**Background**

A university outreach group runs robotics classes in secondary schools. Pupils build a small wheeled robot with a panda's face, program it and take it home. Pupils lose interest in a bare chassis, so this one needs a character that shows moods and waves. The group needs 50 robots a year.

**Goals**

- Follow a black line taped on a light floor.
- Stop for an obstacle 200 mm ahead.
- Play simple tunes, show moods on the chest, and be steered from a phone.
- Drive at 0.2 m/s or more, and reverse without tipping.
- Two arms, each sweeping at least 150 degrees and lifting 20 g at its tip.
- Run 3 hours on a charge at an average of 5 W.

**Constraints**

- 5 V throughout. It charges from ordinary USB phone chargers and is programmed from classroom computers over USB.
- It is stored with leads fitted and an arm straight forward, in a shelf compartment 200 mm long, wide and high.
- Mass at most 450 g.
- Indoor school floors, with joints standing up to 1 mm.
- Rough handling: 30 N pushing the face back at eye height while the robot is held, 15 N pushing back at an ear's outer corner, and 50 N pressing down on the rear of the chassis.
- A teacher can replace any drive, sensor or electronic unit with hand tools, without breaking the frame.
- Materials and bought parts at most 60 euros a robot, with any tooling paid back within the first year's batch.

The designer's answer:

**What the class asks of it**

The driving loads are small. At the 450 g limit, a full reversal from +0.26 to -0.26 m/s over 0.3 s is 1.75 m/s², or 0.8 N at the floor. A 20 g load on a 50 mm arm is 0.02 × 9.81 × 0.05 = 0.01 N m. Hands are worse: 30 N on a face 138 mm above the floor, and 50 N on the tail. So hands size the frame, and cost and battery size the drives.

The 60 euro limit rules out a moulded shell at once. Even a 3,000 euro tool over 50 robots takes the whole sum. Printing the whole body needs no tool, but it ties up a printer for many hours per robot. I choose 3 mm plywood, laser-cut, tabbed, glued and painted. It suits a panda drawn in 5 mm squares. I print only what a flat plate can't do: wheels, sensor fork and the small blocks that take the servos' screws, all in PETG.

**Two wheels, a ball, and where the weight goes**

Four driven wheels scrub in turns and need more drives. Two driven wheels and a ball castor steer by the difference in speed. The line sensor has to look at the floor in front, between the feet, so the castor goes to the tail, 89 mm behind the axle.

For the wheels I weigh geared DC motors with a driver board against continuous-rotation micro servos. The servo has its driver inside, and its case is the same as the arm servo's, so one mounting serves all four. It loses on accuracy: there is no encoder, so a straight run will drift. For line following I accept that. Each servo is rated at 0.05 N m, which on a 30 mm radius gives 1.67 N a wheel, or 3.3 N for the pair against the 0.8 N needed. At 500 deg/s the speed is 8.73 rad/s × 0.03 m = 0.26 m/s.

The battery is a USB power bank, 43 × 22 × 91 mm and 120 g. It brings charger, protection and 5 V converter in one cheap box. Lying low between the wheel servos would be best, but their inner ends leave only 33 mm. In front it would pull the nose down. So it lies on the base at the tail. I estimate the centre of mass 35 mm behind the axle and 54 mm high. The castor then lifts at 35/54 = 0.65 g, and the ramped reversal asks for 0.18 g.

**Two decks and a backbone**

The wheel servos lie on their sides under the base, their flat cases against it, which sets the base's underside at 36.1 mm. A sole 18 mm above the floor forms the lower deck, with the two feet in front. Chest legs, saddles, brackets and a strut join the decks across a 15.1 mm gap. The strut stands directly over the castor, so a hand pressing there goes straight to the ball. With 50 N at y = 94 (y runs back from the chest's front), the castor takes 50 × 69/89 = 39 N. The bending moment is 39 × 20 = 780 N mm. Between its slots the base is 58 mm wide there, so on its own it sees 780/(58 × 3²/6) = 9 MPa.

The base ends 16 mm behind the ball. There 50 N makes 800 N mm, against 3.2 × 54 = 173 N mm from the weight, so on the castor alone the robot would tip over backward. A plywood heel therefore stands under each rear corner, 2 mm above the floor, and lands 19 mm behind the ball. The robot leans back about 6 degrees and stands on its heels. Tilted so, the hand presses 1 mm behind them, which makes 50 N mm, and the weight holds against it with 3.2 × 67 = 214 N mm. A hand on one corner puts up to 50 N on one heel, 15.5 mm behind the middle of its 21 mm root. That is 50 × 15.5/(3 × 21²/6) = 3.5 MPa at the glue.

The head is harder. Chest and face are separate plates, black and white, that meet at the chin. A splice glued behind the joint is the simple answer, but the push gives 30 × 45.5 = 1,365 N mm there. On 32.7 mm of 3 mm ply that is 28 MPa. Beside the matrix window, just above where the side walls stop bracing it, the chest also has 32.7 mm left and would see 30 × 68/(32.7 × 3²/6) = 42 MPa. So two ribs stand on edge behind chest and face, from the base to just below the eyes. Between 70 and 110 mm above the floor they are 22 mm deep.

Their weak place is the window for the shoulder servo, which leaves 9.55 mm behind it. With no help from the chest, each rib carries 15 × 68 = 1,020 N mm on 3 × 9.55²/6 = 45.6 mm³, or 22 MPa. Good plywood bears about 40 MPa along the grain, so the face grain must run along the rib, which the model doesn't note yet.

**Modules as features**

The range finder's two cans are the eyes, a 12 mm buzzer is the nose, and an 8 × 8 LED matrix is the chest. Each sits in a laser-cut window against a stop, held by a bead of hot-melt glue that peels off. The matrix stops on a seat plate that ties ribs and cheeks together. The buzzer stops on a bar between the ribs.

Each servo has one ear screwed to a printed block dovetailed into the plywood, because a 2 mm tapping screw holds poorly in 3 mm of plywood so close to an edge. A window takes the case's inner end, and the flat of the case is glued to the frame.

The arms sweep from 60 degrees below level to 120 above. At the low end they pass the tyre by about 7 mm; pointing straight down they would hit it. The frame has no stop there; the servo's own travel and the program set that limit.

The line sensor hangs on the fork with its optics 3.4 mm above the floor. The fork's skid stands at 2 mm, so it touches first if the nose dips.

**Power and leads**

Four stalled servos draw 4 × 0.7 = 2.8 A, and the modules 0.46 A. That is more than the bank's 3 A, and a bank that cuts out resets the controller mid-lesson. The carrier board therefore limits the servo rail to 2.5 A at most, and takes the module rail ahead of the limiter. The total should stay at 2.96 A; the limiter's spread is still to be tested. The price is that four servos starting together share the current for a moment. Each servo has its own resettable fuse. The limiter and the fuses are not drawn.

The board stands on 30 mm posts over the bank and holds an Arduino Nano and a Bluetooth module in sockets. A slide switch on it cuts off the bank. Wheel-servo and sensor leads run along the brackets to two slots in the base. Shoulder leads are tied to the ribs. Servo plugs have no key, but 5 V is the middle pin, so a reversed plug does no harm.

**Building it and opening it again**

Ribs, seat, nose bar, cheeks and neck interlock and go into the base while the glue is wet, so the base is their jig. Chest, ear backs, face and ears follow, then the sole with everything that stands on it, and the two heels, from below. From then on the frame stays whole, and every unit goes in from outside. Servos enter from the sides, matrix and buzzer from the front, the range finder and power bank from behind. They come out the same way.

**Check against the brief**

- Line following, obstacle stop, tunes, moods, phone control: to be tested. From full speed, a 0.3 s ramp takes 39 mm of the 200.
- Speed: met, 0.26 m/s against 0.2. Reversing: 0.18 g against an estimated 0.65 g, to be tested.
- Arms: met, 180 degrees against 150, and about 0.010 N m with the arm's own weight against 0.05 rated.
- Three hours at 5 W: 15 Wh. The bank holds 5.2 Ah × 3.7 V = 19 Wh, about 16 after conversion. That is thin, so to be tested.
- 5 V, USB charging and programming: met, by the bank's micro-B and the Nano's Mini-B sockets.
- Compartment: met, 180 mm long with an arm forward, about 137 wide over the lead loops, about 175 high over the head's wires, against 200 each way.
- Mass: estimated at 330 g, and a tally piece by piece comes nearer 370. To be weighed.
- 1 mm floor joints: met for clearance, with 2 mm under the skid and the heels. To climb one, the castor's ball needs 4.4 × 35/89 × 3.3/5 = 1.1 N. The drives give 3.3 N, and the tyres, which bear 2.7 N, need a friction coefficient of about 0.4, to be tested on a school floor.
- 30 N on the face: met in the ribs at 22 MPa against about 40; glue joints to be tested, with the hot-melt beads behind the eyes, which stand 5 mm proud and take the push first.
- 15 N on an ear: the lap plate behind it narrows to 11.3 mm, and 15 × 18.4/(11.3 × 3²/6) = 16 MPa lies diagonal to the grain. To be tested.
- 50 N on the rear: met in the base between axle and castor, 9 MPa against about 40 with the grain lengthwise; the wheel servos' plastic bushes to be tested. Pressed at the very end, behind the castor, the robot leans back about 6 degrees onto its heels and stands there: met, 50 N mm against 214. At the base's side corners it is missed: 40 mm out, the hand presses 4.2 mm outside the line from tyre to heel, 210 N mm against 3.2 × 44 = 141, and the robot tips sideways. The corners must be cut back or the heels set farther out. The heels' glue joints, at 3.5 MPa, are to be tested.
- Replacing units: met, with fresh hot-melt glue and cable ties each time. A broken plate, though, means cutting glue.
- 60 euros: not shown; materials and bought parts must be priced for 50 robots before release. Untooled plywood, hobby servos and the ready-made power bank serve it.

Two more points stay open. Each wheel hangs on its servo's plastic output with no outer bearing, and needs one if the bushes fail their test. Spare lead loops out on the right, where it can snag; it must be shortened or tied down.

design.py (build123d, millimetres) builds the pieces and their assembly, and ends with product, the parts list, where each made piece names the folder of its shop programs. Part 1 of 2:

FILE: design.py
"""A laser-cut teaching robot with two driven wheels, two waving arms and an LED chest."""
import math

from build123d import *


# Plates. The chest's front is y = 0 and the robot looks toward -y.
T = 3  # plywood
PLAY = 0.3  # of a tab in its slot, and of a module in its window
PIXEL = 5  # the squares that the panda is drawn in
CORNER_R, TAB_LEAD = 1, 0.5
M2_CLEAR, M3_CLEAR, WASHER_T = 2.2, 3.4, 0.5  # the screws
PILOT = 1.6  # for a 2 mm tapping screw in plastic
TONGUE_W, TONGUE_NECK, TONGUE_HEAD = 8, 4, (3, 10)  # a plate's tongue that leads are tied to

# Micro servo, SG90 / FS90R case: origin under the ears, on the output's axis.
# One ear is screwed to a block, a window holds the case's inner end, and its flat side is glued to the frame; the other ear stands free.
SERVO_L, SERVO_W = 22.8, 12.2
SERVO_UP, SERVO_DOWN = 6.8, 15.9  # case above and below the ears' underside
SERVO_NEAR = 6.1  # axis to the nearer end
SERVO_FAR = SERVO_L - SERVO_NEAR
SERVO_MID = SERVO_NEAR - SERVO_L / 2
SERVO_EARS, SERVO_EAR_T, SERVO_EAR_PITCH = 32.3, 2.5, 27.8
SERVO_NEAR_HOLE, SERVO_FAR_HOLE = SERVO_EAR_PITCH / 2 + SERVO_MID, SERVO_EAR_PITCH / 2 - SERVO_MID
SERVO_COLLAR_D, SERVO_COLLAR_H, SERVO_GEAR_D = 11.6, 4, 5.6
SERVO_LEAD = SERVO_DOWN - 4  # the lead leaves so far below the ears
WINDOW_L, WINDOW_W = SERVO_L + 0.5, SERVO_W + 0.5  # the case's cut-out
SPLINE_D, SPLINE_TEETH, SPLINE_H = 4.8, 21, 3
SPLINE_BUSH, SPLINE_PILOT = 4.5, 6.5  # depth of the output in the case, and of its screw's hole
SPLINE_TOP = SERVO_UP + SERVO_COLLAR_H + SPLINE_H
HORN_HUB_D, HORN_TIP_D, HORN_T, HORN_REACH = 7.2, 4.4, 1.5, 18
HORN_TOP = SPLINE_TOP + 1.2
HORN_HOLES = (9, 15.5)  # drilled out for M2
BLOCK_L, BLOCK_W, BLOCK_T = 9, 11, 5  # the block that takes the ear's screw
BLOCK_NOSE = SERVO_NEAR_HOLE - SERVO_NEAR - PLAY / 2  # from the screw to the edge that faces the case
KEY_L, KEY_MOUTH, KEY_ROOT = 6, 5, 7  # the block's dovetail

# Axes; the arms stand square to theirs
SIDE_X = 32.5  # outer faces of cheeks and brackets, where the servos' ears lie
INNER_X = 19.5  # outer faces of ribs and saddles, which hold the servos' inner ends
TYRE_D, TYRE_W, TYRE_EDGE_R = 60, 8, 1.5
AXLE_Y, AXLE_Z = 25, TYRE_D / 2
SHOULDER_Y, SHOULDER_Z = T + SERVO_W / 2, 87  # the case lies flat on the chest's back
ARM_LOW, ARM_HIGH = -60, 120  # from level, forward
ARM_POSE = {-1: -41, 1: -2}  # left, right

# Base
BASE_Z = AXLE_Z + SERVO_W / 2  # it lies flat on the wheel servos' cases
BASE_TOP = BASE_Z + T
BASE_W, BASE_NOSE_W = 80, 57
BASE_FRONT, BASE_STEP = -8, 10
BASE_BACK, BASE_TAIL_CUT = 130, 8
LEAD_SLOT_X, LEAD_SLOT_Y, LEAD_SLOT = 32, 98, (8, 14)  # passes a servo's plug
TRIMMER_WAY_AT, TRIMMER_WAY = (-0.5, -1.5), (7, 4.4)  # the slot that lets a 3 mm driver down to the line sensor's trimmer
HEEL_X, HEEL_Z, HEEL_TAB_Y, HEEL_TAB = 34, 2, 116, 12  # the heels' outer faces, and their height over the floor
HEEL_FRONT, HEEL_ROOT, HEEL_TOE, HEEL_BACK = 107, 128, 122, 134  # along y: the first two under the base, the others at the floor

# Chest, legs and cheeks
CHEST_TOP = 93.5
LEGS_W, LEG_GAP = 45, 11
LEG_W, LEG_X = (LEGS_W - LEG_GAP) / 2, (LEGS_W + LEG_GAP) / 4
CHEEK_BACK, CHEEK_TOP, CHEEK_POST, CHEEK_HEEL = 44, 86, 7, 8
CHEEK_TAB_Y, CHEEK_TAB = 23, 18
BRACKET_BACK, BRACKET_TAB_YS, BRACKET_TAB = 82, (50, 75), 10
SADDLE_BACK, SADDLE_TAB_Y, SADDLE_TAB = 37, 20, 18
RIB_BACK, RIB_HEEL, RIB_STEP, RIB_KNEE, RIB_TIP, RIB_TONGUE_Z = 25, 58, 70, 110, 8, 102
RIB_TAB_Y, RIB_TAB = 22, 18
RIB_GAP = 2 * (INNER_X - T)  # between the ribs
STRUT_L, STRUT_TAB = 22, 12

# Head
FACE_W, FACE_TOP = 66, 151
CHIN_W, CHIN_SEAT = FACE_W - 4 * PIXEL, 1  # the chin stands in a shallow notch of the chest
CHIN_Z = CHEST_TOP - CHIN_SEAT
EYE_Z, EYE_PITCH, EYE_D, EYE_OUT = 138, 26, 16, 5
NOSE_Z, NOSE_D, NOSE_L, NOSE_OUT = 118, 12, 8.5, 0.5
MOUTH_Z, MOUTH_W, MOUTH_H = 104, 21.5, 4.8
EAR = 4 * PIXEL
EAR_X, EAR_Z = FACE_W / 2 - 2 * PIXEL, FACE_TOP - 2 * PIXEL  # lower inner corner of the ear's square
EAR_BORDER, EAR_BAR, EAR_R = 4, 6, 1.8
EAR_STEPS = [(PIXEL, 0), (PIXEL, PIXEL), (0, PIXEL)]  # where ear and face meet
EAR_LAP, EAR_INSET, EAR_FOOT, EAR_TAB_Z, EAR_TAB = 10, 1, 114, 122, 4  # the ear's back
NOSE_BAR_Z, NOSE_BAR_H, NOSE_BAR_TAB = 112, 8, 5

# Arms
ARM_W, ARM_ROOT, ARM_REACH = 11, 3, 50
CLAW_W, CLAW_DEEP = 1.6, 1.5
ARM_SINK_D, ARM_SCREW_L = 4.5, 8  # ISO 10642 M2, flush with the outer face

# Sole, sensor fork and castor
SOLE_Z = 18
SOLE_TOP = SOLE_Z + T
FOOT_W, FOOT_OUT, FOOT_TAB = 11.5, 3.5, 5
FOOT_X = (LEGS_W - FOOT_W) / 2
SOLE_W, SOLE_STEP, SOLE_TAPER, SOLE_TAIL, SOLE_BACK = 72, 42, 85, 108, 128
SOLE_TAIL_W, DRIVER_WAY_D = 42, 8  # the tail and two holes let a driver by to the standoffs' screws
SOLE_NUT_END, SOLE_SLOT_Y, SOLE_SLOT = 22, 49, (12, 10)  # the slot that holds the line sensor's nut, and the way of its lead
FORK_W, FORK_T, FORK_FRONT, FORK_BACK, FORK_THROAT = LEGS_W - 2 * FOOT_W, 6, -4, 22.4, 12.5
FORK_SCREW_X = 7.5
SKID_Y, SKID_T, SKID_Z, SKID_W, SKID_BAR, SKID_BEVEL = 1, 5, 2, 12, 3, 2.2  # the fork's skid, behind the sensor's head
CASTOR_Y, CASTOR_PITCH, CASTOR_H, CASTOR_BALL = 114, 30, SOLE_Z - T, 12
CASTOR_CUP_D, CASTOR_FLANGE_D, CASTOR_LUG_D, CASTOR_FLANGE_T = 18, 22, 10, 1

# Wheels
WHEEL_X = 51  # outer face
RIM_D, RIM_WALL, RIM_RIDGE, TYRE_STRETCH = 54, 2, 0.8, 0.03
SPOKES, SPOKE_W, SPOKE_T, HUB_D = 6, 4.5, 3, 15
HUB_T = WHEEL_X - SIDE_X - HORN_TOP
CRADLE_WALL, POCKET_PLAY, LEAD_IN = 1.6, 0.25, 0.4

# Modules
PCB_T = 1.6
PITCH, PIN, PIN_OUT, JUMPER_L = 2.54, 0.64, 6, 14  # 0.1 inch headers and their jumper housings
CONTACT = PIN - 0.04  # a spring contact, before the pin opens it
MATRIX, MATRIX_Z, MATRIX_T, DOTS, DOT_D, DOT_PITCH = 32, 60, 8, 8, 3, 4  # 1088AS block
MATRIX_BOARD, MATRIX_ROWS, MATRIX_HEADER = 11, 24, 14  # board behind the front, between its sockets, plug's seat over the middle
SEAT_H, SEAT_WINDOW, SEAT_WING, SEAT_TAB = 20, (18, 10), 8, 5  # the plate behind the matrix
SEAT_Y, SEAT_WING_Z = MATRIX_BOARD + PCB_T, MATRIX_Z - (SEAT_H - SEAT_WING) / 2
NECK_FOOT, NECK_TOP, NECK_TAB_Z, NECK_TAB = MATRIX_Z + MATRIX / 2 + 0.5, 127.5, 102, 8
SONAR_BOARD, SONAR_CAN_L, SONAR_MESH_D, SONAR_HEADER = (45, 20), 12, 13, 9  # HC-SR04
SONAR_HOLES, SONAR_CHIP_PITCH, SONAR_CRYSTAL_Y = (41, 16.5), 14, -7.5
SONAR_Y = SONAR_CAN_L - EYE_OUT
BUZZER_PINS = 7.6
SENSOR_BOARD, SENSOR_FRONT, SENSOR_HOLE_Y = (14, 32), -7, 18  # TCRT5000 module
SENSOR_HEAD_Y, SENSOR_CHIP_Y, SENSOR_TRIMMER_AT, SENSOR_LED_AT = -3, -1, (-1.8, 5), (3.4, 9)
SENSOR_Z = SOLE_Z - FORK_T - PCB_T  # the head stands 3.4 over the floor
BANK_W, BANK_L, BANK_H, BANK_R = 43, 91, 22, 6  # it lies at the tail, so that its weight keeps the castor down when the wheels reverse
BANK_FRONT, BANK_Z = BASE_BACK - BANK_L, BASE_TOP + BANK_H / 2
USB_SHELL, USB_IN, USB_GRIP, USB_RISE, BANK_PORT_X = (12, 4.5), 10, (16, 9), 14, 14.5  # USB-A
STRAP_W, STRAP_T, STRAP_YS, STRAP_SLOT = 10, 1.5, (52, 94), (3, 11)
TIE_W, TIE_T, TIE_HEAD = 2.5, 1, (3.6, 5, 4.7)
KNOT_AT, KNOT_BORE = (4.5, 13, 168), 5.4  # the tie over the head

# Carrier board; places are from its middle
CARRIER_W, CARRIER_L, CARRIER_R, CARRIER_Y = 58, 66, 3, 94
CARRIER_HOLE, CARRIER_PITCH = 3.2, (50, 58)
POST_L, POST_AF, POST_THREAD = 30, 5.5, 8
POST_X, POST_FRONT = CARRIER_PITCH[0] / 2, CARRIER_Y - CARRIER_PITCH[1] / 2
CARRIER_Z = BASE_TOP + POST_L
CARRIER_TOP = CARRIER_Z + PCB_T
PIN_HOLE, PIN_TAIL = 1, 3
NANO_CHIP_Y, NANO_BUTTON_Y = 4, -6
NANO_AT, NANO_BOARD, NANO_ROWS, NANO_PINS = (0, 8), (18, 43.2), 15.24, 15
STRIP_H = 8.5  # female header
RADIO_AT, RADIO_BOARD, RADIO_CHIPS = (-5, -20), (16, 37), (12, 21)  # HC-06
XH_PITCH, XH_FLOOR, XH_H, XH_PLUG_H = 2.5, 2, 7, 7.8  # JST XH
SOCKETS = {"matrix": (0, -27, 5), "sonar": (19, -20, 4), "buzzer": (-21, -20, 2), "line": (21, 12, 3), "supply": (-15, 27, 2)}  # x, y, ways
HEADERS = {"left shoulder": (-22, -10), "right shoulder": (22, -10), "left wheel": (-22, 2), "right wheel": (22, 2)}
SWITCH_AT, SWITCH_BODY, SWITCH_PITCH, SWITCH_HOLE, SWITCH_TRAVEL = (-20, 19), (12.7, 6.9, 8), 4.7, 1.6, 4
WIRE, SUPPLY_WIRE = 1.1, 1.6  # 26 and 22 AWG
TIE_GAP = WIRE + 0.2  # between a tongue and its tie

# Fasteners, by thread
PAN_HEADS = {3: (5.6, 2.4)}  # across, high
NUTS = {2: (4, 1.6, 2.2), 3: (5.5, 2.4, 4)}  # across flats, high, high as a lock nut
WASHERS = {3: 7}  # across
TAPPING_HEAD, TAPPING_POINT = (3.8, 1.65), 1.6  # of the 2 mm tapping screws

UP = (Align.CENTER, Align.CENTER, Align.MIN)
DOWN = (Align.CENTER, Align.CENTER, Align.MAX)
SIDES = (-1, 1)


def pair(x, y):
    """A place and its mirror image."""
    return [(-x, y), (x, y)]


def symmetric(half):
    """An outline from its right half, listed upward."""
    return [*half, *[(-x, y) for x, y in reversed(half)]]


def row(ways, pitch=PITCH):
    return [(k - (ways - 1) / 2) * pitch for k in range(ways)]


def corners(sketch, points):
    return [v for v in sketch.vertices() if any(math.dist((v.X, v.Y), p) < 0.01 for p in points)]


def mouth(more=0):
    """The smile: a circle's segment that hangs from its chord."""
    with BuildSketch() as smile:
        with BuildLine():
            chord = Line((MOUTH_W / 2 + 2 * more, more), (-MOUTH_W / 2 - 2 * more, more))
            ThreePointArc(chord @ 1, (0, -MOUTH_H - more), chord @ 0)
        make_face()
        fillet(smile.vertices(), 0.5)
    return smile.sketch


def horn_outline(blades, more=0):
    with BuildSketch() as outline:
        Circle(HORN_HUB_D / 2 + more)
        tip, root = HORN_REACH - HORN_TIP_D / 2, HORN_HUB_D / 2 - 0.6
        with PolarLocations(0, blades):
            Polygon((0, -root - more), (tip, -HORN_TIP_D / 2 - more), (tip, HORN_TIP_D / 2 + more), (0, root + more), align=None)
        with PolarLocations(tip, blades):
            Circle(HORN_TIP_D / 2 + more)
    return outline.sketch


def spline_outline():
    with BuildSketch() as spline:
        Circle(SPLINE_D / 2)
        with PolarLocations(SPLINE_D / 2, SPLINE_TEETH):
            Rectangle(0.5, 0.3, mode=Mode.SUBTRACT)
    return spline.sketch


def tongue_outline():
    """It points along x from a plate's edge; its head keeps the cable tie on."""
    with BuildSketch() as tongue:
        Rectangle(TONGUE_NECK, TONGUE_W, align=(Align.MIN, Align.CENTER))
        with Locations((TONGUE_NECK, 0)):
            Rectangle(*TONGUE_HEAD, align=(Align.MIN, Align.CENTER))
        fillet(tongue.vertices().group_by(Axis.X)[-1], CORNER_R)
    return tongue.sketch


def key_outline(more=0):
    """A servo block's dovetail. The origin is on the screw's axis, and x points away from the case."""
    root = KEY_L - BLOCK_NOSE + more
    with BuildSketch() as key:
        Polygon((-BLOCK_NOSE, -KEY_MOUTH / 2 - more), (root, -KEY_ROOT / 2 - more), (root, KEY_ROOT / 2 + more), (-BLOCK_NOSE, KEY_MOUTH / 2 + more), align=None)
        fillet(key.vertices().group_by(Axis.X)[-1], CORNER_R / 2 + more)
    return key.sketch


def castor_outline():
    with BuildSketch() as flange:
        Circle(CASTOR_FLANGE_D / 2)
        SlotCenterToCenter(CASTOR_PITCH, CASTOR_LUG_D)
        fillet([v for v in flange.vertices() if abs(v.X) < CASTOR_FLANGE_D / 2], 4)
        with Locations(*pair(CASTOR_PITCH / 2, 0)):
            Circle(M3_CLEAR / 2, mode=Mode.SUBTRACT)
    return flange.sketch


# ---------------------------------------------------------------- laser-cut plates

def make_base():
    outer = [(BASE_NOSE_W / 2, BASE_FRONT), (BASE_NOSE_W / 2, BASE_STEP), (BASE_W / 2, BASE_STEP),
             (BASE_W / 2, BASE_BACK - BASE_TAIL_CUT), (BASE_W / 2 - BASE_TAIL_CUT, BASE_BACK)]
    with BuildPart() as base:
        with BuildSketch() as plan:
            Polygon(*symmetric(outer), align=None)
            fillet(plan.vertices(), 2 * CORNER_R)
            with Locations(*pair(LEG_X, T / 2)):  # the legs pass through
                Rectangle(LEG_W + PLAY, T + PLAY, mode=Mode.SUBTRACT)
            with Locations(*pair(SIDE_X - T / 2, CHEEK_TAB_Y)):
                Rectangle(T + PLAY, CHEEK_TAB + PLAY, mode=Mode.SUBTRACT)
            with Locations(*[p for y in BRACKET_TAB_YS for p in pair(SIDE_X - T / 2, y)]):
                Rectangle(T + PLAY, BRACKET_TAB + PLAY, mode=Mode.SUBTRACT)
            with Locations((0, CASTOR_Y)):
                Rectangle(T + PLAY, STRUT_TAB + PLAY, mode=Mode.SUBTRACT)
            with Locations(*pair(INNER_X - T / 2, RIB_TAB_Y)):
                Rectangle(T + PLAY, RIB_TAB + PLAY, mode=Mode.SUBTRACT)
            with Locations(*pair(HEEL_X - T / 2, HEEL_TAB_Y)):
                Rectangle(T + PLAY, HEEL_TAB + PLAY, mode=Mode.SUBTRACT)
            with Locations(TRIMMER_WAY_AT):
                SlotOverall(*TRIMMER_WAY, rotation=90, mode=Mode.SUBTRACT)
            with Locations(*pair(LEAD_SLOT_X, LEAD_SLOT_Y)):
                RectangleRounded(*LEAD_SLOT, 2 * CORNER_R, mode=Mode.SUBTRACT)
            with Locations(*[p for y in STRAP_YS for p in pair((BANK_W + STRAP_SLOT[0]) / 2, y)]):
                Rectangle(*STRAP_SLOT, mode=Mode.SUBTRACT)
            with Locations((0, CARRIER_Y)):
                with GridLocations(*CARRIER_PITCH, 2, 2):
                    Circle(M3_CLEAR / 2, mode=Mode.SUBTRACT)
        extrude(amount=T)
    return base.part


def make_chest():
    """Chest and legs; the origin is on the base's top."""
    high, leg = CHEST_TOP - BASE_TOP, BASE_TOP - SOLE_TOP
    with BuildPart() as chest:
        with BuildSketch() as plan:
            Rectangle(2 * SIDE_X, high, align=(Align.CENTER, Align.MIN))
            with Locations(*pair(LEG_X, -leg / 2)):
                Rectangle(LEG_W, leg)
            with Locations(*pair(FOOT_X, -leg - T / 2)):  # tabs into the feet
                Rectangle(FOOT_TAB, T)
            chamfer(plan.vertices().group_by(Axis.Y)[0], TAB_LEAD)
            with Locations((0, high)):
                Rectangle(CHIN_W + PLAY, 2 * CHIN_SEAT, mode=Mode.SUBTRACT)
            with Locations((0, MATRIX_Z - BASE_TOP)):
                Rectangle(MATRIX + PLAY, MATRIX + PLAY, mode=Mode.SUBTRACT)
        extrude(amount=T)
    return chest.part


def make_face_plate():
    """The origin is the middle of the chin, in the chest's notch."""
    high = FACE_TOP - CHIN_Z
    with BuildPart() as face:
        with BuildSketch() as plan:
            with Locations((0, high / 2)):
                for step in range(3):
                    Rectangle(FACE_W - 2 * step * PIXEL, high - 2 * (2 - step) * PIXEL)
            fillet(corners(plan, symmetric([(EAR_X + u, EAR_Z - CHIN_Z + v) for u, v in EAR_STEPS])), EAR_R)
            with Locations(*pair(EYE_PITCH / 2, EYE_Z - CHIN_Z)):
                Circle((EYE_D + PLAY) / 2, mode=Mode.SUBTRACT)
            with Locations((0, NOSE_Z - CHIN_Z)):
                Circle((NOSE_D + PLAY) / 2, mode=Mode.SUBTRACT)
            with Locations((0, MOUTH_Z - CHIN_Z)):
                add(mouth(), mode=Mode.SUBTRACT)
        extrude(amount=T)
    return face.part


def make_neck():
    """Splice behind chest and face, tabbed into the ribs; it starts over the matrix and takes the buzzer's rear half"""
    with BuildPart() as neck:
        with BuildSketch() as plan:
            Rectangle(RIB_GAP - PLAY, NECK_TOP - NECK_FOOT, align=(Align.CENTER, Align.MIN))
            fillet(plan.vertices().group_by(Axis.Y)[-1], 3 * CORNER_R)
            with Locations((0, NECK_TAB_Z - NECK_FOOT)):
                Rectangle(2 * INNER_X - PLAY, NECK_TAB)
            with Locations((0, NOSE_Z - NECK_FOOT)):
                Circle((NOSE_D + PLAY) / 2, mode=Mode.SUBTRACT)
            with Locations((0, MOUTH_Z - NECK_FOOT)):
                add(mouth(0.5), mode=Mode.SUBTRACT)
        extrude(amount=T)
    return neck.part


def make_ear():
    """Its notched corner nests in the face's steps; turned over, it is the other ear."""
    far, near = EAR - EAR_BORDER, EAR - EAR_BORDER - EAR_BAR
    with BuildSketch() as window:
        Polygon((near, PIXEL), (far, PIXEL), (far, far), (PIXEL, far), (PIXEL, near), (near, near), align=None)
        fillet(window.vertices(), EAR_R)
    with BuildPart() as ear:
        with BuildSketch() as plan:
            Rectangle(EAR, EAR, align=Align.MIN)
            Rectangle(PIXEL, PIXEL, align=Align.MIN, mode=Mode.SUBTRACT)
            fillet(corners(plan, [(0, EAR), (EAR, EAR), (EAR, 0)]), CORNER_R)
            fillet(corners(plan, EAR_STEPS), EAR_R)
            add(window.sketch, mode=Mode.SUBTRACT)
        extrude(amount=T)
    return ear.part


def make_ear_back():
    """Lap plate across the joint of ear and face."""
    a, far, edge, rib, foot = EAR_INSET, EAR - EAR_INSET, 2 * PIXEL - EAR_INSET, INNER_X - EAR_X, EAR_FOOT - EAR_Z
    with BuildPart() as back:
        with BuildSketch() as plan:
            Polygon((rib, foot), (edge, foot), (edge, a), (far, a), (far, far), (a, far), (a, edge), (-a, edge), (-a, -EAR_LAP), (rib, -EAR_LAP), align=None)
            fillet(plan.vertices(), CORNER_R / 2)
            with Locations((rib - T / 2, EAR_TAB_Z - EAR_Z)):
                Rectangle(T, EAR_TAB)
        extrude(amount=T)
    return back.part


def make_matrix_seat():
    """The matrix's board stops on it. Its shoulders space the ribs, and its wings pass through them into the cheeks; the origin is behind the matrix's middle"""
    with BuildPart() as seat:
        with BuildSketch() as plan:
            Rectangle(RIB_GAP, SEAT_H)
            with Locations((0, SEAT_WING_Z - MATRIX_Z)):
                Rectangle(2 * (SIDE_X - T), SEAT_WING)
                Rectangle(2 * SIDE_X, SEAT_TAB)
            ends = plan.vertices().group_by(Axis.X)
            chamfer(ends[0] + ends[-1], TAB_LEAD)
            RectangleRounded(*SEAT_WINDOW, CORNER_R, mode=Mode.SUBTRACT)  # clears the driver chip
        extrude(amount=T)
    return seat.part


def make_nose_bar():
    """Spaces the ribs at the top, and stops the buzzer under its pins"""
    with BuildPart() as bar:
        with BuildSketch() as plan:
            Rectangle(RIB_GAP, NOSE_BAR_H)
            Rectangle(2 * INNER_X, NOSE_BAR_TAB)
            ends = plan.vertices().group_by(Axis.X)
            chamfer(ends[0] + ends[-1], TAB_LEAD)
        extrude(amount=T)
    return bar.part


def make_cheek():
    """Side wall that braces the chest and seats a shoulder servo; x runs back from the chest's front"""
    seat, top, post = SHOULDER_Z - SERVO_FAR - PLAY / 2 - BASE_TOP, CHEEK_TOP - BASE_TOP, SHOULDER_Y + WINDOW_W / 2
    bends = [(CHEEK_BACK, CHEEK_HEEL), (post + CHEEK_POST, top)]
    with BuildPart() as cheek:
        with BuildSketch() as plan:
            Polygon((T, 0), (CHEEK_BACK, 0), *bends, (post, top), (post, seat), (T, seat), align=None)
            fillet(corners(plan, bends), 4 * CORNER_R)
            chamfer(corners(plan, [(post, top)]), 1)
            with Locations((CHEEK_TAB_Y, -T / 2)):
                Rectangle(CHEEK_TAB, T)
            chamfer(plan.vertices().group_by(Axis.Y)[0], TAB_LEAD)
            with Locations((SHOULDER_Y, SHOULDER_Z - SERVO_FAR_HOLE - BASE_TOP)):
                add(key_outline(PLAY / 2), rotation=-90, mode=Mode.SUBTRACT)
            with Locations((SEAT_Y + T / 2, SEAT_WING_Z - BASE_TOP)):
                Rectangle(T + PLAY, SEAT_TAB + PLAY, mode=Mode.SUBTRACT)
        extrude(amount=T)
    return cheek.part


def make_rib():
    """Backbone from base to just below the eyes. Its window takes a shoulder servo's inner end, and its heel stops the power bank"""
    step, knee, top = RIB_STEP - BASE_TOP, RIB_KNEE - BASE_TOP, NECK_TOP - BASE_TOP
    bends = [(BANK_FRONT, RIB_HEEL - BASE_TOP), (RIB_BACK, step), (RIB_BACK, knee), (RIB_TIP, top)]
    with BuildPart() as rib:
        with BuildSketch() as plan:
            Polygon((T, 0), (BANK_FRONT, 0), *bends, (T, top), align=None)
            fillet(corners(plan, bends), 1.5 * CORNER_R)
            with Locations((RIB_TAB_Y, -T / 2)):
                Rectangle(RIB_TAB, T)
            chamfer(plan.vertices().group_by(Axis.Y)[0], TAB_LEAD)
            with Locations((SHOULDER_Y, SHOULDER_Z + SERVO_MID - BASE_TOP)):
                Rectangle(WINDOW_W, WINDOW_L, mode=Mode.SUBTRACT)
            for y, z, tab in ((SEAT_Y, SEAT_WING_Z, SEAT_WING), (NOSE_L - NOSE_OUT, NOSE_BAR_Z, NOSE_BAR_TAB), (T, NECK_TAB_Z, NECK_TAB), (T, EAR_TAB_Z, EAR_TAB)):
                with Locations((y + T / 2, z - BASE_TOP)):  # slots for matrix seat and nose bar, notches for neck and ear back
                    Rectangle(T + PLAY, tab + PLAY, mode=Mode.SUBTRACT)
            with Locations((RIB_BACK, RIB_TONGUE_Z - BASE_TOP)):
                add(tongue_outline())
        extrude(amount=T)
    return rib.part


def make_bracket():
    """Web between base and sole, for a wheel servo's rear ear; x runs back from the chest's front"""
    front, high = AXLE_Y + SERVO_NEAR + PLAY / 2, BASE_Z - SOLE_TOP
    with BuildPart() as bracket:
        with BuildSketch() as plan:
            with Locations((front, 0)):
                Rectangle(BRACKET_BACK - front, high, align=Align.MIN)
            with Locations(*[(y, high / 2) for y in BRACKET_TAB_YS]):
                Rectangle(BRACKET_TAB, high + 2 * T)
            levels = plan.vertices().group_by(Axis.Y)
            chamfer(levels[0] + levels[-1], TAB_LEAD)
            with Locations((BRACKET_BACK, AXLE_Z - SOLE_TOP)):
                add(tongue_outline())
            with Locations((AXLE_Y + SERVO_NEAR_HOLE, AXLE_Z - SOLE_TOP)):
                add(key_outline(PLAY / 2), mode=Mode.SUBTRACT)
        extrude(amount=T)
    return bracket.part


def make_saddle():
    """Stands on the sole behind a leg and takes a wheel servo's inner end; the base closes its window"""
    with BuildPart() as saddle:
        with BuildSketch() as plan:
            with Locations((T, 0)):
                Rectangle(SADDLE_BACK - T, BASE_Z - SOLE_TOP, align=Align.MIN)
            with Locations((SADDLE_TAB_Y, -T / 2)):
                Rectangle(SADDLE_TAB, T)
            chamfer(plan.vertices().group_by(Axis.Y)[0], TAB_LEAD)
            with Locations((AXLE_Y + SERVO_MID, AXLE_Z - SOLE_TOP)):
                Rectangle(WINDOW_L, WINDOW_W, mode=Mode.SUBTRACT)
        extrude(amount=T)
    return saddle.part


def make_strut():
    """Stands between sole and base, straight over the castor's ball"""
    high = BASE_Z - SOLE_TOP
    with BuildPart() as strut:
        with BuildSketch() as plan:
            with Locations((0, high / 2)):
                Rectangle(STRUT_L, high)
                Rectangle(STRUT_TAB, high + 2 * T)
            levels = plan.vertices().group_by(Axis.Y)
            chamfer(levels[0] + levels[-1], TAB_LEAD)
        extrude(amount=T)
    return strut.part


def make_heel():
    """Catches the robot when a hand presses on the base's end, behind the castor; y = 0 is the base's underside, and x runs back from the chest's front"""
    with BuildPart() as heel:
        with BuildSketch() as plan:
            Polygon((HEEL_FRONT, 0), (HEEL_TOE, HEEL_Z - BASE_Z), (HEEL_BACK, HEEL_Z - BASE_Z), (HEEL_ROOT, 0), align=None)
            fillet(plan.vertices().group_by(Axis.Y)[0], CORNER_R)
            with Locations((HEEL_TAB_Y, T / 2)):
                Rectangle(HEEL_TAB, T)
            chamfer(plan.vertices().group_by(Axis.Y)[-1], TAB_LEAD)
        extrude(amount=T)
    return heel.part


def make_sole():
    """Lower deck: the two feet in front, the castor at the tail."""
    toes = [(FORK_W / 2, -FOOT_OUT), (LEGS_W / 2, -FOOT_OUT)]
    flank = [(LEGS_W / 2, SOLE_STEP), (SOLE_W / 2, SOLE_STEP), (SOLE_W / 2, SOLE_TAPER), (SOLE_TAIL_W / 2, SOLE_TAIL), (SOLE_TAIL_W / 2, SOLE_BACK)]
    nut = (NUTS[3][0] + PLAY) / 2
    throat = [(nut, SOLE_NUT_END), (nut, FORK_THROAT), (LEG_GAP / 2, FORK_THROAT), (LEG_GAP / 2, 0)]
    with BuildPart() as sole:
        with BuildSketch() as plan:
            Polygon(*symmetric([*throat, (FORK_W / 2, 0), *toes, *flank]), align=None)
            fillet(corners(plan, symmetric(toes)), CORNER_R / 2)
            fillet(corners(plan, symmetric(flank)), 3 * CORNER_R)
            with Locations(*pair(FOOT_X, T / 2)):
                Rectangle(FOOT_TAB + PLAY, T + PLAY, mode=Mode.SUBTRACT)
            with Locations(*[p for y in BRACKET_TAB_YS for p in pair(SIDE_X - T / 2, y)]):
                Rectangle(T + PLAY, BRACKET_TAB + PLAY, mode=Mode.SUBTRACT)
            with Locations((0, CASTOR_Y)):
                Rectangle(T + PLAY, STRUT_TAB + PLAY, mode=Mode.SUBTRACT)
            with Locations(*pair(INNER_X - T / 2, SADDLE_TAB_Y)):
                Rectangle(T + PLAY, SADDLE_TAB + PLAY, mode=Mode.SUBTRACT)
            with Locations((0, SOLE_SLOT_Y)):
                RectangleRounded(*SOLE_SLOT, 2 * CORNER_R, mode=Mode.SUBTRACT)
            with Locations(*pair(POST_X, POST_FRONT)):
                Circle(DRIVER_WAY_D / 2, mode=Mode.SUBTRACT)
            with Locations(*pair(CASTOR_PITCH / 2, CASTOR_Y)):
                Circle(M3_CLEAR / 2, mode=Mode.SUBTRACT)
            with Locations(*pair(FORK_SCREW_X, SENSOR_HOLE_Y)):
                Circle(M2_CLEAR / 2, mode=Mode.SUBTRACT)
        extrude(amount=T)
    return sole.part


def make_castor_pad():
    """Packs the castor down until the base stands level"""
    with BuildPart() as pad:
        extrude(castor_outline(), amount=T)
    return pad.part


def make_arm():
    """The origin is on the shoulder's axis; the arm starts clear of the horn's screw."""
    with BuildPart() as arm:
        with BuildSketch() as plan:
            with Locations((ARM_ROOT, 0)):
                Rectangle(ARM_REACH - ARM_ROOT, ARM_W, align=(Align.MIN, Align.CENTER))
            fillet(plan.vertices(), CORNER_R / 2)
            Polygon((ARM_REACH, -CLAW_W / 2), (ARM_REACH, CLAW_W / 2), (ARM_REACH - CLAW_DEEP, 0), align=None, mode=Mode.SUBTRACT)
        extrude(amount=T)
        with Locations(*[(x, 0, T) for x in HORN_HOLES]):
            CounterSinkHole(M2_CLEAR / 2, ARM_SINK_D / 2, counter_sink_angle=90)
    return arm.part


# ---------------------------------------------------------------- printed pieces, carrier board

def make_sensor_fork():
    """Sets the line sensor's height. Its skid is an arch round the board, which keeps the board straight and meets the floor before the optics do.
    z = 0 lies against the sole, and z points to the floor."""
    deep, gate = SOLE_Z - SKID_Z, SENSOR_BOARD[0] / 2 + POCKET_PLAY
    roof, bevel = deep - SKID_BAR, (FORK_W - SKID_W) / 2
    with BuildPart() as fork:
        with BuildSketch() as plan:
            Polygon(*symmetric([(LEG_GAP / 2, FORK_THROAT), (LEG_GAP / 2, FORK_FRONT), (FORK_W / 2, FORK_FRONT), (FORK_W / 2, FORK_BACK)]), align=None)
            fillet(plan.vertices(), CORNER_R)
        extrude(amount=FORK_T)
        with BuildSketch(Plane.XZ.offset(-SKID_Y)):
            Polygon(*symmetric([(gate - SKID_BEVEL, roof), (gate, roof - SKID_BEVEL), (gate, FORK_T), (FORK_W / 2, FORK_T), (FORK_W / 2, deep - bevel), (SKID_W / 2, deep)]), align=None)
        extrude(amount=-SKID_T)
        fillet(fork.edges().filter_by(Axis.X).group_by(Axis.Z)[-1], SKID_BAR / 2)
        with Locations((0, SENSOR_HOLE_Y, FORK_T)):
            Hole(M3_CLEAR / 2)
            with Locations(*pair(FORK_SCREW_X, 0)):
                Hole(PILOT / 2)
    return fork.part


def make_servo_block():
    """Its dovetail locks in a cheek or bracket, and the ear's screw draws the plate tight between its flange and the ear; z = 0 is its inner face"""
    with BuildPart() as block:
        with BuildSketch() as flange:
            with Locations((BLOCK_L / 2 - BLOCK_NOSE, 0)):
                Rectangle(BLOCK_L, BLOCK_W)
            fillet(flange.vertices(), CORNER_R)
        extrude(amount=BLOCK_T)
        with BuildSketch(Plane.XY.offset(BLOCK_T)):
            add(key_outline())
        extrude(amount=T - PLAY)
        chamfer(block.edges().group_by(Axis.Z)[-1], PLAY)
        Hole(PILOT / 2)
    return block.part


def rim_seat():
    """The rim's outside, with the ridge that keeps the tyre on, as (radius, z)."""
    r, mid = RIM_D / 2, TYRE_W / 2
    return [(r, 0), (r, mid - 2 * RIM_RIDGE), (r + RIM_RIDGE, mid - RIM_RIDGE / 2), (r + RIM_RIDGE, mid + RIM_RIDGE / 2), (r, mid + 2 * RIM_RIDGE), (r, TYRE_W)]


def make_wheel():
    """The outer face is z = 0; the double horn lies in a pocket on the inner side"""
    inner = RIM_D / 2 - RIM_WALL
    with BuildPart() as wheel:
        with BuildSketch(Plane.XZ) as rim:
            Polygon((inner, TYRE_W), (inner, 0), *rim_seat(), align=None)
            chamfer(corners(rim, [(RIM_D / 2, 0), (RIM_D / 2, TYRE_W)]), LEAD_IN)
        revolve(axis=Axis.Z)
        with BuildSketch():
            Circle(HUB_D / 2)
            with PolarLocations((inner + RIM_WALL / 2) / 2, SPOKES):
                Rectangle(inner + RIM_WALL / 2, SPOKE_W)
        extrude(amount=SPOKE_T)
        Cylinder(HUB_D / 2, HUB_T + HORN_T, align=UP)
        extrude(horn_outline(2, POCKET_PLAY + CRADLE_WALL), amount=HUB_T + HORN_T)
        with BuildSketch(Plane.XY.offset(HUB_T)):
            add(horn_outline(2, POCKET_PLAY))
        extrude(amount=HORN_T, mode=Mode.SUBTRACT)
        mouth_wire = wheel.faces().filter_by(Plane.XY).filter_by_position(Axis.Z, HUB_T + HORN_T - 0.01, HUB_T + HORN_T + 0.01)[0].inner_wires()[0]
        chamfer(mouth_wire.edges(), LEAD_IN)
        Hole(M2_CLEAR / 2 + 0.1)
    return wheel.part


def carrier_pins():
    """Every plated hole of the plugged parts, as (x, y)."""
    return [*[(NANO_AT[0] + x, NANO_AT[1] + y) for x in row(2, NANO_ROWS) for y in row(NANO_PINS)],
            *[(RADIO_AT[0] + x, RADIO_AT[1]) for x in row(4)],
            *[(x + u, y) for x, y, ways in SOCKETS.values() for u in row(ways, XH_PITCH)],
            *[(x + u, y) for x, y in HEADERS.values() for u in row(3)]]


def make_carrier_board():
    with BuildPart() as board:
        with BuildSketch():
            RectangleRounded(CARRIER_W, CARRIER_L, CARRIER_R)
            with GridLocations(*CARRIER_PITCH, 2, 2):
                Circle(CARRIER_HOLE / 2, mode=Mode.SUBTRACT)
            with Locations(*carrier_pins()):
                Circle(PIN_HOLE / 2, mode=Mode.SUBTRACT)
            with Locations(*[(SWITCH_AT[0] + x, SWITCH_AT[1]) for x in row(3, SWITCH_PITCH)]):
                Circle(SWITCH_HOLE / 2, mode=Mode.SUBTRACT)
        extrude(amount=PCB_T)
    return board.part


# ---------------------------------------------------------------- bought: drives and running gear

def make_servo_case():
    with BuildPart() as case:
        with Locations((SERVO_MID, 0, -SERVO_DOWN)):
            Box(SERVO_L, SERVO_W, SERVO_UP + SERVO_DOWN, align=UP)
        fillet(case.edges().filter_by(Axis.Z), 0.6)
        for z in (SERVO_UP - 3.2, 5.7 - SERVO_DOWN):  # seams between lid, middle and floor
            with BuildSketch(Plane.XY.offset(z)):
                with Locations((SERVO_MID, 0)):
                    Rectangle(SERVO_L + 1, SERVO_W + 1)
                    Rectangle(SERVO_L - 0.5, SERVO_W - 0.5, mode=Mode.SUBTRACT)
            extrude(amount=0.25, mode=Mode.SUBTRACT)
        with BuildSketch():
            with Locations((SERVO_MID, 0)):
                RectangleRounded(SERVO_EARS, SERVO_W, 1)
            with Locations((SERVO_NEAR_HOLE, 0), (-SERVO_FAR_HOLE, 0)):
                Circle(1, mode=Mode.SUBTRACT)
        extrude(amount=SERVO_EAR_T)
        with BuildSketch(Plane.XY.offset(SERVO_UP)):
            Circle(SERVO_COLLAR_D / 2)
            with Locations((-SERVO_COLLAR_D / 2 - 0.8, 0)):
                Circle(SERVO_GEAR_D / 2)
        extrude(amount=SERVO_COLLAR_H)
        with Locations((0, 0, SERVO_UP + SERVO_COLLAR_H)):
            Hole(SPLINE_D / 2 + 0.05, SPLINE_BUSH)  # the output's bush
    return case.part


def make_servo_output():
    """Moulded in one with the last gear; the centre screw cuts its own thread in it."""
    with BuildPart() as output:
        with Locations((0, 0, SPLINE_TOP - SPLINE_H - SPLINE_BUSH)):
            Cylinder(SPLINE_D / 2, SPLINE_BUSH + 0.4, align=UP)
        with BuildSketch(Plane.XY.offset(SPLINE_TOP)):
            add(spline_outline())
        extrude(amount=0.4 - SPLINE_H)
        with Locations((0, 0, SPLINE_TOP)):
            Hole(PILOT / 2, SPLINE_PILOT)
    return output.part


def make_horn(blades):
    with BuildPart() as horn:
        with Locations((0, 0, SPLINE_TOP - SPLINE_H + 0.5)):
            Cylinder(HORN_HUB_D / 2, HORN_TOP - SPLINE_TOP + SPLINE_H - 0.5, align=UP)
        with BuildSketch(Plane.XY.offset(HORN_TOP)):
            add(horn_outline(blades))
            for r in HORN_HOLES:
                with PolarLocations(r, blades):
                    Circle(M2_CLEAR / 2, mode=Mode.SUBTRACT)
        extrude(amount=-HORN_T)
        with BuildSketch(Plane.XY.offset(SPLINE_TOP)):  # 21-tooth micro servo spline
            add(spline_outline())
        extrude(amount=-SPLINE_H, mode=Mode.SUBTRACT)
        Hole(M2_CLEAR / 2)
    return horn.part


def make_tyre():
    """Its bore is drawn as moulded: it is stretched onto the rim."""
    shoulders = [(TYRE_D / 2, 0), (TYRE_D / 2, TYRE_W)]
    with BuildPart() as tyre:
        with BuildSketch(Plane.XZ) as section:
            Polygon(*shoulders, *[(r * (1 - TYRE_STRETCH), z) for r, z in reversed(rim_seat())], align=None)
            fillet(corners(section, shoulders), TYRE_EDGE_R)
        revolve(axis=Axis.Z)
    return tyre.part


def make_castor_cup():
    """The origin is the middle of the ball."""
    seat = CASTOR_H - CASTOR_BALL / 2
    with BuildPart() as cup:
        with Locations((0, 0, -2.5)):
            Cylinder(CASTOR_CUP_D / 2, seat + 2.5, align=UP)
        fillet(cup.edges().sort_by(Axis.Z)[0], 3)
        with BuildSketch(Plane.XY.offset(seat)):
            add(castor_outline())
        extrude(amount=-CASTOR_FLANGE_T)
        Sphere(CASTOR_BALL / 2 + 0.05, mode=Mode.SUBTRACT)
    return cup.part


def make_castor_ball():
    with BuildPart() as ball:
        Sphere(CASTOR_BALL / 2)
    return ball.part


# ---------------------------------------------------------------- bought: modules. z points out of the working face of matrix, sonar and buzzer.

def pins(ways):
    """A header's bar and pins; the plug seats on z = 0."""
    with BuildPart() as header:
        Box(ways * PITCH, PITCH, PITCH, align=DOWN)
        with GridLocations(PITCH, 0, ways, 1):
            Box(PIN, PIN, PIN_OUT, align=UP)
    return header.part


MATRIX_PINS = Location((0, MATRIX_HEADER, -MATRIX_BOARD - PCB_T - PITCH), (180, 0, 0))  # straight, so that the module passes through its window
SONAR_PINS = Location((0, SONAR_HEADER, -PCB_T - PITCH / 2), (-90, 0, 0))
SENSOR_PINS = Location((0, SENSOR_FRONT + SENSOR_BOARD[1], PCB_T + PITCH / 2), (-90, 0, 0))
RADIO_PINS = Location((0, 0, 0), (180, 0, 0))


def make_matrix_block():
    with BuildPart() as block:
        Box(MATRIX, MATRIX, MATRIX_T, align=DOWN)
        with GridLocations(DOT_PITCH, DOT_PITCH, DOTS, DOTS):
            Hole(DOT_D / 2, 1)
        with Locations((0, 0, -MATRIX_T)):
            with GridLocations(0, MATRIX_ROWS, 1, 2):  # its two sockets
                Box(DOTS * PITCH, PITCH, MATRIX_BOARD - MATRIX_T, align=DOWN)
    return block.part


def make_matrix_leds():
    with BuildPart() as dots:
        with GridLocations(DOT_PITCH, DOT_PITCH, DOTS, DOTS):
            Cylinder(DOT_D / 2, 1, align=DOWN)
    return dots.part


def make_matrix_board():
    with BuildPart() as board:
        with Locations((0, 0, -MATRIX_BOARD)):
            Box(MATRIX, MATRIX, PCB_T, align=DOWN)
            Box(15.4, 7.5, PCB_T + 2.4, align=DOWN)  # MAX7219
        add(pins(5).moved(MATRIX_PINS))
    return board.part


def make_sonar_board():
    with BuildPart() as board:
        with BuildSketch():
            RectangleRounded(*SONAR_BOARD, 1)
            with GridLocations(*SONAR_HOLES, 2, 2):
                Circle(0.9, mode=Mode.SUBTRACT)
        extrude(amount=-PCB_T)
        with GridLocations(SONAR_CHIP_PITCH, 0, 3, 1):  # amplifier, controller, driver
            Box(4, 9, PCB_T + 1.5, align=DOWN)
        with BuildSketch():  # the crystal, which stops on the face's back
            with Locations((0, SONAR_CRYSTAL_Y)):
                SlotOverall(10, 3.6)
        extrude(amount=SONAR_Y - T)
        add(pins(4).moved(SONAR_PINS))
    return board.part


def make_sonar_can():
    with BuildPart() as can:
        Cylinder(EYE_D / 2, SONAR_CAN_L, align=UP)
        fillet(can.edges().sort_by(Axis.Z)[-1], 0.6)
        with Locations((0, 0, SONAR_CAN_L)):
            Hole(SONAR_MESH_D / 2, 2)
    return can.part


def make_sonar_mesh():
    with BuildPart() as mesh:
        with Locations((0, 0, SONAR_CAN_L - 2)):
            Cylinder(SONAR_MESH_D / 2, 1.8, align=UP)
        with Locations((0, 0, SONAR_CAN_L - 1)):  # the cone behind the mesh
            Cone(0.5, SONAR_MESH_D / 2 - 2.5, 0.8, align=UP, mode=Mode.SUBTRACT)
    return mesh.part


def make_buzzer():
    with BuildPart() as buzzer:
        Cylinder(NOSE_D / 2, NOSE_L, align=DOWN)
        chamfer(buzzer.edges().sort_by(Axis.Z)[-1], 0.3)
        Hole(1, 2)  # sound port
        with Locations(*[(x, 0, -NOSE_L) for x in row(2, BUZZER_PINS)]):
            Box(PIN, PIN, PIN_OUT, align=DOWN)
    return buzzer.part


def make_sensor_board():
    with BuildPart() as board:
        with BuildSketch():
            with Locations((0, SENSOR_FRONT)):
                Rectangle(*SENSOR_BOARD, align=(Align.CENTER, Align.MIN))
            with Locations((0, SENSOR_HOLE_Y)):
                Circle(CARRIER_HOLE / 2, mode=Mode.SUBTRACT)
        extrude(amount=PCB_T)
        with Locations((0, SENSOR_CHIP_Y, PCB_T)):  # LM393
            Box(5, 4, 1.6, align=UP)
        with Locations(*[(x, SENSOR_CHIP_Y, PCB_T) for x in row(2, 8)]):
            Box(1.2, 2, 0.6, align=UP)
        add(pins(3).moved(SENSOR_PINS))
    return board.part


def make_sensor_head():
    with BuildPart() as head:  # TCRT5000
        with Locations((0, SENSOR_HEAD_Y)):
            Box(10.2, 5.8, 5.5, align=DOWN)
            Box(1.2, 5.8, 7, align=DOWN)  # wall between emitter and receiver
            with GridLocations(5, 0, 2, 1):
                Cylinder(1.5, 7, align=DOWN)
    return head.part


def make_sensor_trimmer():
    with BuildPart() as trimmer:
        with Locations((*SENSOR_TRIMMER_AT, PCB_T + 4.8)):
            Box(6.8, 6.8, 4.8, align=DOWN)
            with PolarLocations(0, 2, angular_range=180):
                Box(3, 0.7, 0.8, align=DOWN, mode=Mode.SUBTRACT)
    return trimmer.part


def make_sensor_led():
    with BuildPart() as lamp:
        with Locations((*SENSOR_LED_AT, PCB_T)):
            Cylinder(1.5, 7, align=UP)
        fillet(lamp.edges().sort_by(Axis.Z)[-1], 1.4)
    return lamp.part


def make_nano_board():
    """The origin is on top of the sockets."""
    with BuildPart() as board:
        with BuildSketch(Plane.XY.offset(PITCH)):
            Rectangle(*NANO_BOARD)
            with GridLocations(NANO_ROWS, 16 * PITCH, 2, 2):
                Circle(0.8, mode=Mode.SUBTRACT)
        extrude(amount=PCB_T)
    return board.part


def make_nano_parts():
    with BuildPart() as parts:
        with Locations(*[Location((x, 0, 0), (180, 0, 90)) for x in row(2, NANO_ROWS)]):
            add(pins(NANO_PINS))
        with Locations((0, 0, PITCH + PCB_T)):
            with Locations((0, NANO_CHIP_Y)):  # ATmega328P
                Box(7, 7, 1.2, rotation=(0, 0, 45), align=UP)
            with Locations((0, NANO_BUTTON_Y)):  # reset button
                Box(6, 3.5, 2, align=UP)
            with Locations((0, 3 - NANO_BOARD[1] / 2)):  # programming header
                Box(3 * PITCH, 2 * PITCH, PITCH, align=UP)
                with GridLocations(PITCH, PITCH, 3, 2):
                    Box(PIN, PIN, PITCH + PIN_OUT, align=UP)
    return parts.part


def make_nano_port():
    with BuildPart() as port:  # USB Mini-B
        with Locations((0, NANO_BOARD[1] / 2 - 3, PITCH + PCB_T)):
            Box(7.7, 9.2, 4, align=UP)
            with Locations((0, 2, 0.4)):
                Box(6.9, 7, 3.2, align=UP, mode=Mode.SUBTRACT)
    return port.part


def make_bluetooth_module():
    """It stands upright on its four pins."""
    with BuildPart() as radio:
        add(pins(4).moved(RADIO_PINS))
        with Locations((0, (PITCH + PCB_T) / 2, 0)):
            Box(RADIO_BOARD[0], PCB_T, RADIO_BOARD[1], align=UP)
        with Locations((0, PITCH / 2 - 0.5, 9)):  # the radio, on its base board
            Box(13, 1, 27, align=UP)
        with Locations(*[(0, PITCH / 2 - 1.5, z) for z in RADIO_CHIPS]):
            Box(7, 1, 7, align=UP)
    return radio.part


def make_power_bank():
    """The origin is the middle of the end with the sockets; the body lies along -z."""
    with BuildPart() as bank:
        with BuildSketch():
            RectangleRounded(BANK_W, BANK_H, BANK_R)
        extrude(amount=-BANK_L)
        fillet(bank.edges().filter_by(Plane.XY), 1.5)
        Box(USB_SHELL[0], USB_SHELL[1] - 0.06, USB_IN, align=DOWN, mode=Mode.SUBTRACT)  # USB-A output, between its springs
        with Locations((BANK_PORT_X, 0)):  # micro-B charging socket
            Box(7, 2, 5, align=DOWN, mode=Mode.SUBTRACT)
        with Locations((-BANK_PORT_X, 0)):  # wake button
            Cylinder(2.5, 0.6, align=UP)
    return bank.part


def make_usb_plug():
    with BuildPart() as plug:
        with Locations((0, -5, 0)):
            Box(USB_GRIP[0], USB_RISE, USB_GRIP[1], align=(Align.CENTER, Align.MIN, Align.MIN))
        fillet(plug.edges().filter_by(Axis.Y), 2)
        with Locations(Location((0, USB_RISE - 5, USB_GRIP[1] / 2), (-90, 0, 0))):  # strain relief
            Cone(3.2, 2.4, 5, align=UP)
        Box(*USB_SHELL, USB_IN, align=DOWN)
    return plug.part


# ---------------------------------------------------------------- bought: connectors, switch, ties, fasteners

def make_jumper(ways):
    with BuildPart() as housing:
        Box(ways * PITCH, PITCH, JUMPER_L, align=UP)
        with GridLocations(PITCH, 0, ways, 1):
            Box(CONTACT, CONTACT, PIN_OUT + 0.5, align=UP, mode=Mode.SUBTRACT)
            with Locations((0, -PITCH / 2, 5)):  # latch windows
                Box(1.4, 0.8, 2, mode=Mode.SUBTRACT)
    return housing.part


def make_servo_header():
    with BuildPart() as header:
        with Locations((0, 0, PITCH)):
            add(pins(3))
        with GridLocations(PITCH, 0, 3, 1):
            Box(PIN, PIN, PIN_TAIL, align=DOWN)
    return header.part


def make_strip(ways):
    with BuildPart() as strip:
        Box(ways * PITCH, 2.5, STRIP_H, align=UP)
        with GridLocations(PITCH, 0, ways, 1):
            Box(PIN, PIN, PIN_TAIL, align=DOWN)
            with Locations((0, 0, STRIP_H)):
                Box(CONTACT, CONTACT, PIN_OUT + 0.5, align=DOWN, mode=Mode.SUBTRACT)
    return strip.part


def xh_outline(ways):
    """The plug's section, with the two ribs that key it."""
    with BuildSketch() as outline:
        with Locations((0, -0.5)):
            Rectangle((ways - 1) * XH_PITCH + 3.2, 4.1)
        with Locations(*pair((ways - 1) * XH_PITCH / 2, 1.9)):
            Rectangle(1, 0.9)
    return outline.sketch


def make_socket(ways):
    with BuildPart() as socket:
        with Locations((0, -0.525)):
            Box((ways - 1) * XH_PITCH + 4.9, 5.75, XH_H, align=UP)
        with BuildSketch(Plane.XY.offset(XH_FLOOR)):
            add(xh_outline(ways))
        extrude(amount=XH_H, mode=Mode.SUBTRACT)
        with Locations(*[(x, 0, -PIN_TAIL) for x in row(ways, XH_PITCH)]):
            Box(PIN, PIN, PIN_TAIL + XH_H - 1, align=UP)
    return socket.part


def make_plug(ways):
    with BuildPart() as plug:
        extrude(xh_outline(ways), amount=XH_PLUG_H)
        with Locations((0, -0.5, XH_PLUG_H)):  # finger flange
            Box((ways - 1) * XH_PITCH + 4.8, 4.1, 1, align=DOWN)
        with GridLocations(XH_PITCH, 0, ways, 1):
            Box(CONTACT, CONTACT, XH_H - XH_FLOOR, align=UP, mode=Mode.SUBTRACT)
    return plug.part


def make_switch_body():
    with BuildPart() as body:
        Box(*SWITCH_BODY, align=UP)
        with Locations((0, 0, SWITCH_BODY[2])):
            Box(4.1 + SWITCH_TRAVEL, 3.1, 1, align=DOWN, mode=Mode.SUBTRACT)
        with GridLocations(SWITCH_PITCH, 0, 3, 1):
            Box(1.2, 0.4, PIN_TAIL, align=DOWN)
    return body.part


def make_switch_lever():
    with BuildPart() as lever:
        with Locations((-SWITCH_TRAVEL / 2, 0, SWITCH_BODY[2] - 0.95)):
            Box(4, 3, 4.95, align=UP)
    return lever.part


def make_bank_strap():
    """Pulled tight round the power bank and through the base; the origin is on the base's top."""
    with BuildSketch() as bundle:
        with Locations((0, -T)):
            Rectangle(BANK_W, BANK_H + T, align=(Align.CENTER, Align.MIN))
        fillet(bundle.vertices().group_by(Axis.Y)[-1], BANK_R)
    with BuildPart() as strap:
        with BuildSketch():
            add(offset(bundle.sketch, 2 * STRAP_T, mode=Mode.PRIVATE))
            with Locations((0, T)):  # the lap ends on the side, where a finger peels it
                Rectangle(BANK_W, 2 * BANK_H, align=Align.MIN, mode=Mode.INTERSECT)
            add(offset(bundle.sketch, STRAP_T, mode=Mode.PRIVATE))
            add(bundle.sketch, mode=Mode.SUBTRACT)
        extrude(amount=STRAP_W / 2, both=True)
    return strap.part


def make_lead_tie():
    """Binds the sonar's wires; their way is z."""
    with BuildPart() as tie:
        with Locations(((KNOT_BORE + TIE_HEAD[0]) / 2, 0)):
            Box(*TIE_HEAD)
        fillet(tie.edges().filter_by(Axis.X), 0.8)
        Cylinder(KNOT_BORE / 2 + TIE_T, TIE_W)
        Hole(KNOT_BORE / 2)
    return tie.part

def make_relief_tie():
    """Holds leads flat on a tongue's -x face; their way is z."""
    bore = T + TIE_GAP
    with BuildPart() as tie:
        with BuildSketch():
            with Locations(((T - bore) / 2, 0)):
                RectangleRounded(bore + 2 * TIE_T, TONGUE_W + 2 * TIE_T, TIE_T)
                Rectangle(bore, TONGUE_W, mode=Mode.SUBTRACT)
        extrude(amount=TIE_W / 2, both=True)
        with Locations(((T + TIE_HEAD[0]) / 2 + 0.3, 0)):
            Box(*TIE_HEAD)
    return tie.part


def make_standoff():
    with BuildPart() as post:
        with BuildSketch():
            RegularPolygon(POST_AF / 2, 6, major_radius=False, rotation=30)
        extrude(amount=POST_L)
        with Locations((0, 0, 0), (0, 0, POST_L - POST_THREAD)):
            Cylinder(1.5, POST_THREAD, align=UP, mode=Mode.SUBTRACT)
    return post.part


def make_screw(d, length):
    across, high = PAN_HEADS[d]
    with BuildPart() as screw:
        Cylinder(across / 2, high, align=UP)
        fillet(screw.edges().sort_by(Axis.Z)[-1], high / 2)
        Cylinder(d / 2, length, align=DOWN)
        chamfer(screw.edges().sort_by(Axis.Z)[0], 0.12 * d)
        with Locations((0, 0, high)):
            with PolarLocations(0, 2, angular_range=180):  # cross recess
                Box(0.55 * across, 0.14 * across, 0.6 * high, align=DOWN, mode=Mode.SUBTRACT)
    return screw.part


def make_tapping_screw(length):
    across, high = TAPPING_HEAD
    with BuildPart() as screw:
        Cylinder(across / 2, high, align=UP)
        fillet(screw.edges().sort_by(Axis.Z)[-1], high / 2)
        Cylinder(1, length - TAPPING_POINT, align=DOWN)
        with Locations((0, 0, -length)):
            Cone(0.2, 1, TAPPING_POINT, align=UP)
        with Locations((0, 0, high)):
            with PolarLocations(0, 2, angular_range=180):  # cross recess
                Box(0.55 * across, 0.14 * across, 0.6 * high, align=DOWN, mode=Mode.SUBTRACT)
    return screw.part


def make_arm_screw():
    with BuildPart() as screw:
        Cone(1, ARM_SINK_D / 2, ARM_SINK_D / 2 - 1, align=DOWN)
        Cylinder(1, ARM_SCREW_L, align=DOWN)
        chamfer(screw.edges().sort_by(Axis.Z)[0], 0.2)
        with BuildSketch():
            RegularPolygon(0.65, 6, major_radius=False)
        extrude(amount=-0.8, mode=Mode.SUBTRACT)
    return screw.part


def make_nut(d, locking=True):
    flats, hexagon, high = NUTS[d]
    with BuildPart() as nut:
        with BuildSketch():
            RegularPolygon(flats / 2, 6, major_radius=False, rotation=30)
        extrude(amount=hexagon)
        if locking:  # the collar with the nylon ring
            Cylinder(0.95 * flats / 2, high, align=UP)
            fillet(nut.edges().sort_by(Axis.Z)[-1], 0.15 * d)
        Hole(d / 2)
    return nut.part


def make_washer(d):
    """Plain, or a wave washer pressed flat."""
    with BuildPart() as washer:
        Cylinder(WASHERS[d] / 2, WASHER_T, align=UP)
        Hole(d / 2 + 0.1)
    return washer.part


# ---------------------------------------------------------------- places

def upright(x, y, z):
    """For a piece drawn as seen from the front: its z = 0 lies at y and its z points forward."""
    return Location((x, y, z), (90, 0, 0))


def sideways(side, outer, z):
    """For a side plate drawn as seen from the right, with its outer face so far from the middle."""
    return Plane((side * (outer - T / 2) - T / 2, 0, z), x_dir=(0, 1, 0), z_dir=(1, 0, 0)).location


def rib_tie(side):
    """The shoulder servo's lead lies on the rib's outer face."""
    return Plane((side * (INNER_X - T / 2), RIB_BACK + TONGUE_NECK / 2, RIB_TONGUE_Z), x_dir=(-side, 0, 0), z_dir=(0, 1, 0))


def bracket_tie(side):
    """The leads from under the base lie on the bracket's inner face."""
    return Plane((side * (SIDE_X - T / 2), BRACKET_BACK + TONGUE_NECK / 2, AXLE_Z), x_dir=(side, 0, 0), z_dir=(0, 1, 0))


def under(tie, rise=0):
    """Where a flat lead passes through a relief tie, so far over the tongue's middle."""
    return Plane(tie.origin - tie.x_dir * (T + TIE_GAP) / 2 + Vector(0, 0, rise), x_dir=(0, 0, 1), z_dir=tie.z_dir)


def ear_place(side, y):
    """For a plate whose front lies at y; the left one is turned over."""
    return Plane((side * EAR_X, y + T * (side > 0), EAR_Z), x_dir=(side, 0, 0), z_dir=(0, -side, 0)).location


def shoulder(side, lift=None):
    """The servo's frame, or the horn's when it is lifted so far from level."""
    along = (0, 0, 1) if lift is None else (0, -math.cos(math.radians(lift)), math.sin(math.radians(lift)))
    return Plane((side * SIDE_X, SHOULDER_Y, SHOULDER_Z), x_dir=along, z_dir=(side, 0, 0)).location


def axle(side):
    return Plane((side * SIDE_X, AXLE_Y, AXLE_Z), x_dir=(0, 1, 0), z_dir=(side, 0, 0)).location


def on_carrier(x, y, z=0):
    return Location((x, CARRIER_Y + y, CARRIER_TOP + z))


def turned_over(x, y, z):
    return Location((x, y, z), (180, 0, 0))


def lead(colours, start, way, end, d=WIRE):
    """Wires side by side, from one plug to another through the points of way; a plane among them sets their heading and row too.
    start and end are (place, pitch): the wires leave a place along its z, in a row along its x. The colours are listed as at the end."""
    (first, first_pitch), (last, last_pitch) = (Plane(start[0]), start[1]), (Plane(end[0]), end[1])
    points = [first.origin, *[p.origin if isinstance(p, Plane) else Vector(p) for p in way], last.origin]
    steps = [(b - a).normalized() for a, b in zip(points, points[1:])]
    headings = [first.z_dir, *[p.z_dir if isinstance(p, Plane) else (a + b).normalized() for p, a, b in zip(way, steps, steps[1:])], -last.z_dir]
    rows = [first.x_dir]
    for p, heading in zip(way, headings[1:]):
        across = p.x_dir * rows[-1].dot(p.x_dir) if isinstance(p, Plane) else rows[-1] - heading * rows[-1].dot(heading)
        rows.append(across.normalized())
    turn = math.copysign(1, last.x_dir.dot(rows[-1]))
    rows = [*[across * turn for across in rows], last.x_dir]
    pitches = [first_pitch, *[d + 0.05] * len(way), last_pitch]
    return [{"d": d, "finish": f"{colour} plastic",
             "through": [["chassis", list(p + across * k * pitch), list(h)] for p, h, across, pitch in zip(points, headings, rows, pitches)]}
            for colour, k in zip(colours, row(len(colours), 1))]


if __name__ == "__main__":
    ear, ear_back, cheek, rib, bracket, saddle, arm = make_ear(), make_ear_back(), make_cheek(), make_rib(), make_bracket(), make_saddle(), make_arm()
    wheel, tyre, case, output, single_horn, double_horn = make_wheel(), make_tyre(), make_servo_case(), make_servo_output(), make_horn(1), make_horn(2)
    can, mesh, post, header, strip = make_sonar_can(), make_sonar_mesh(), make_standoff(), make_servo_header(), make_strip(NANO_PINS)
    strap, relief, block, heel = make_bank_strap(), make_relief_tie(), make_servo_block(), make_heel()
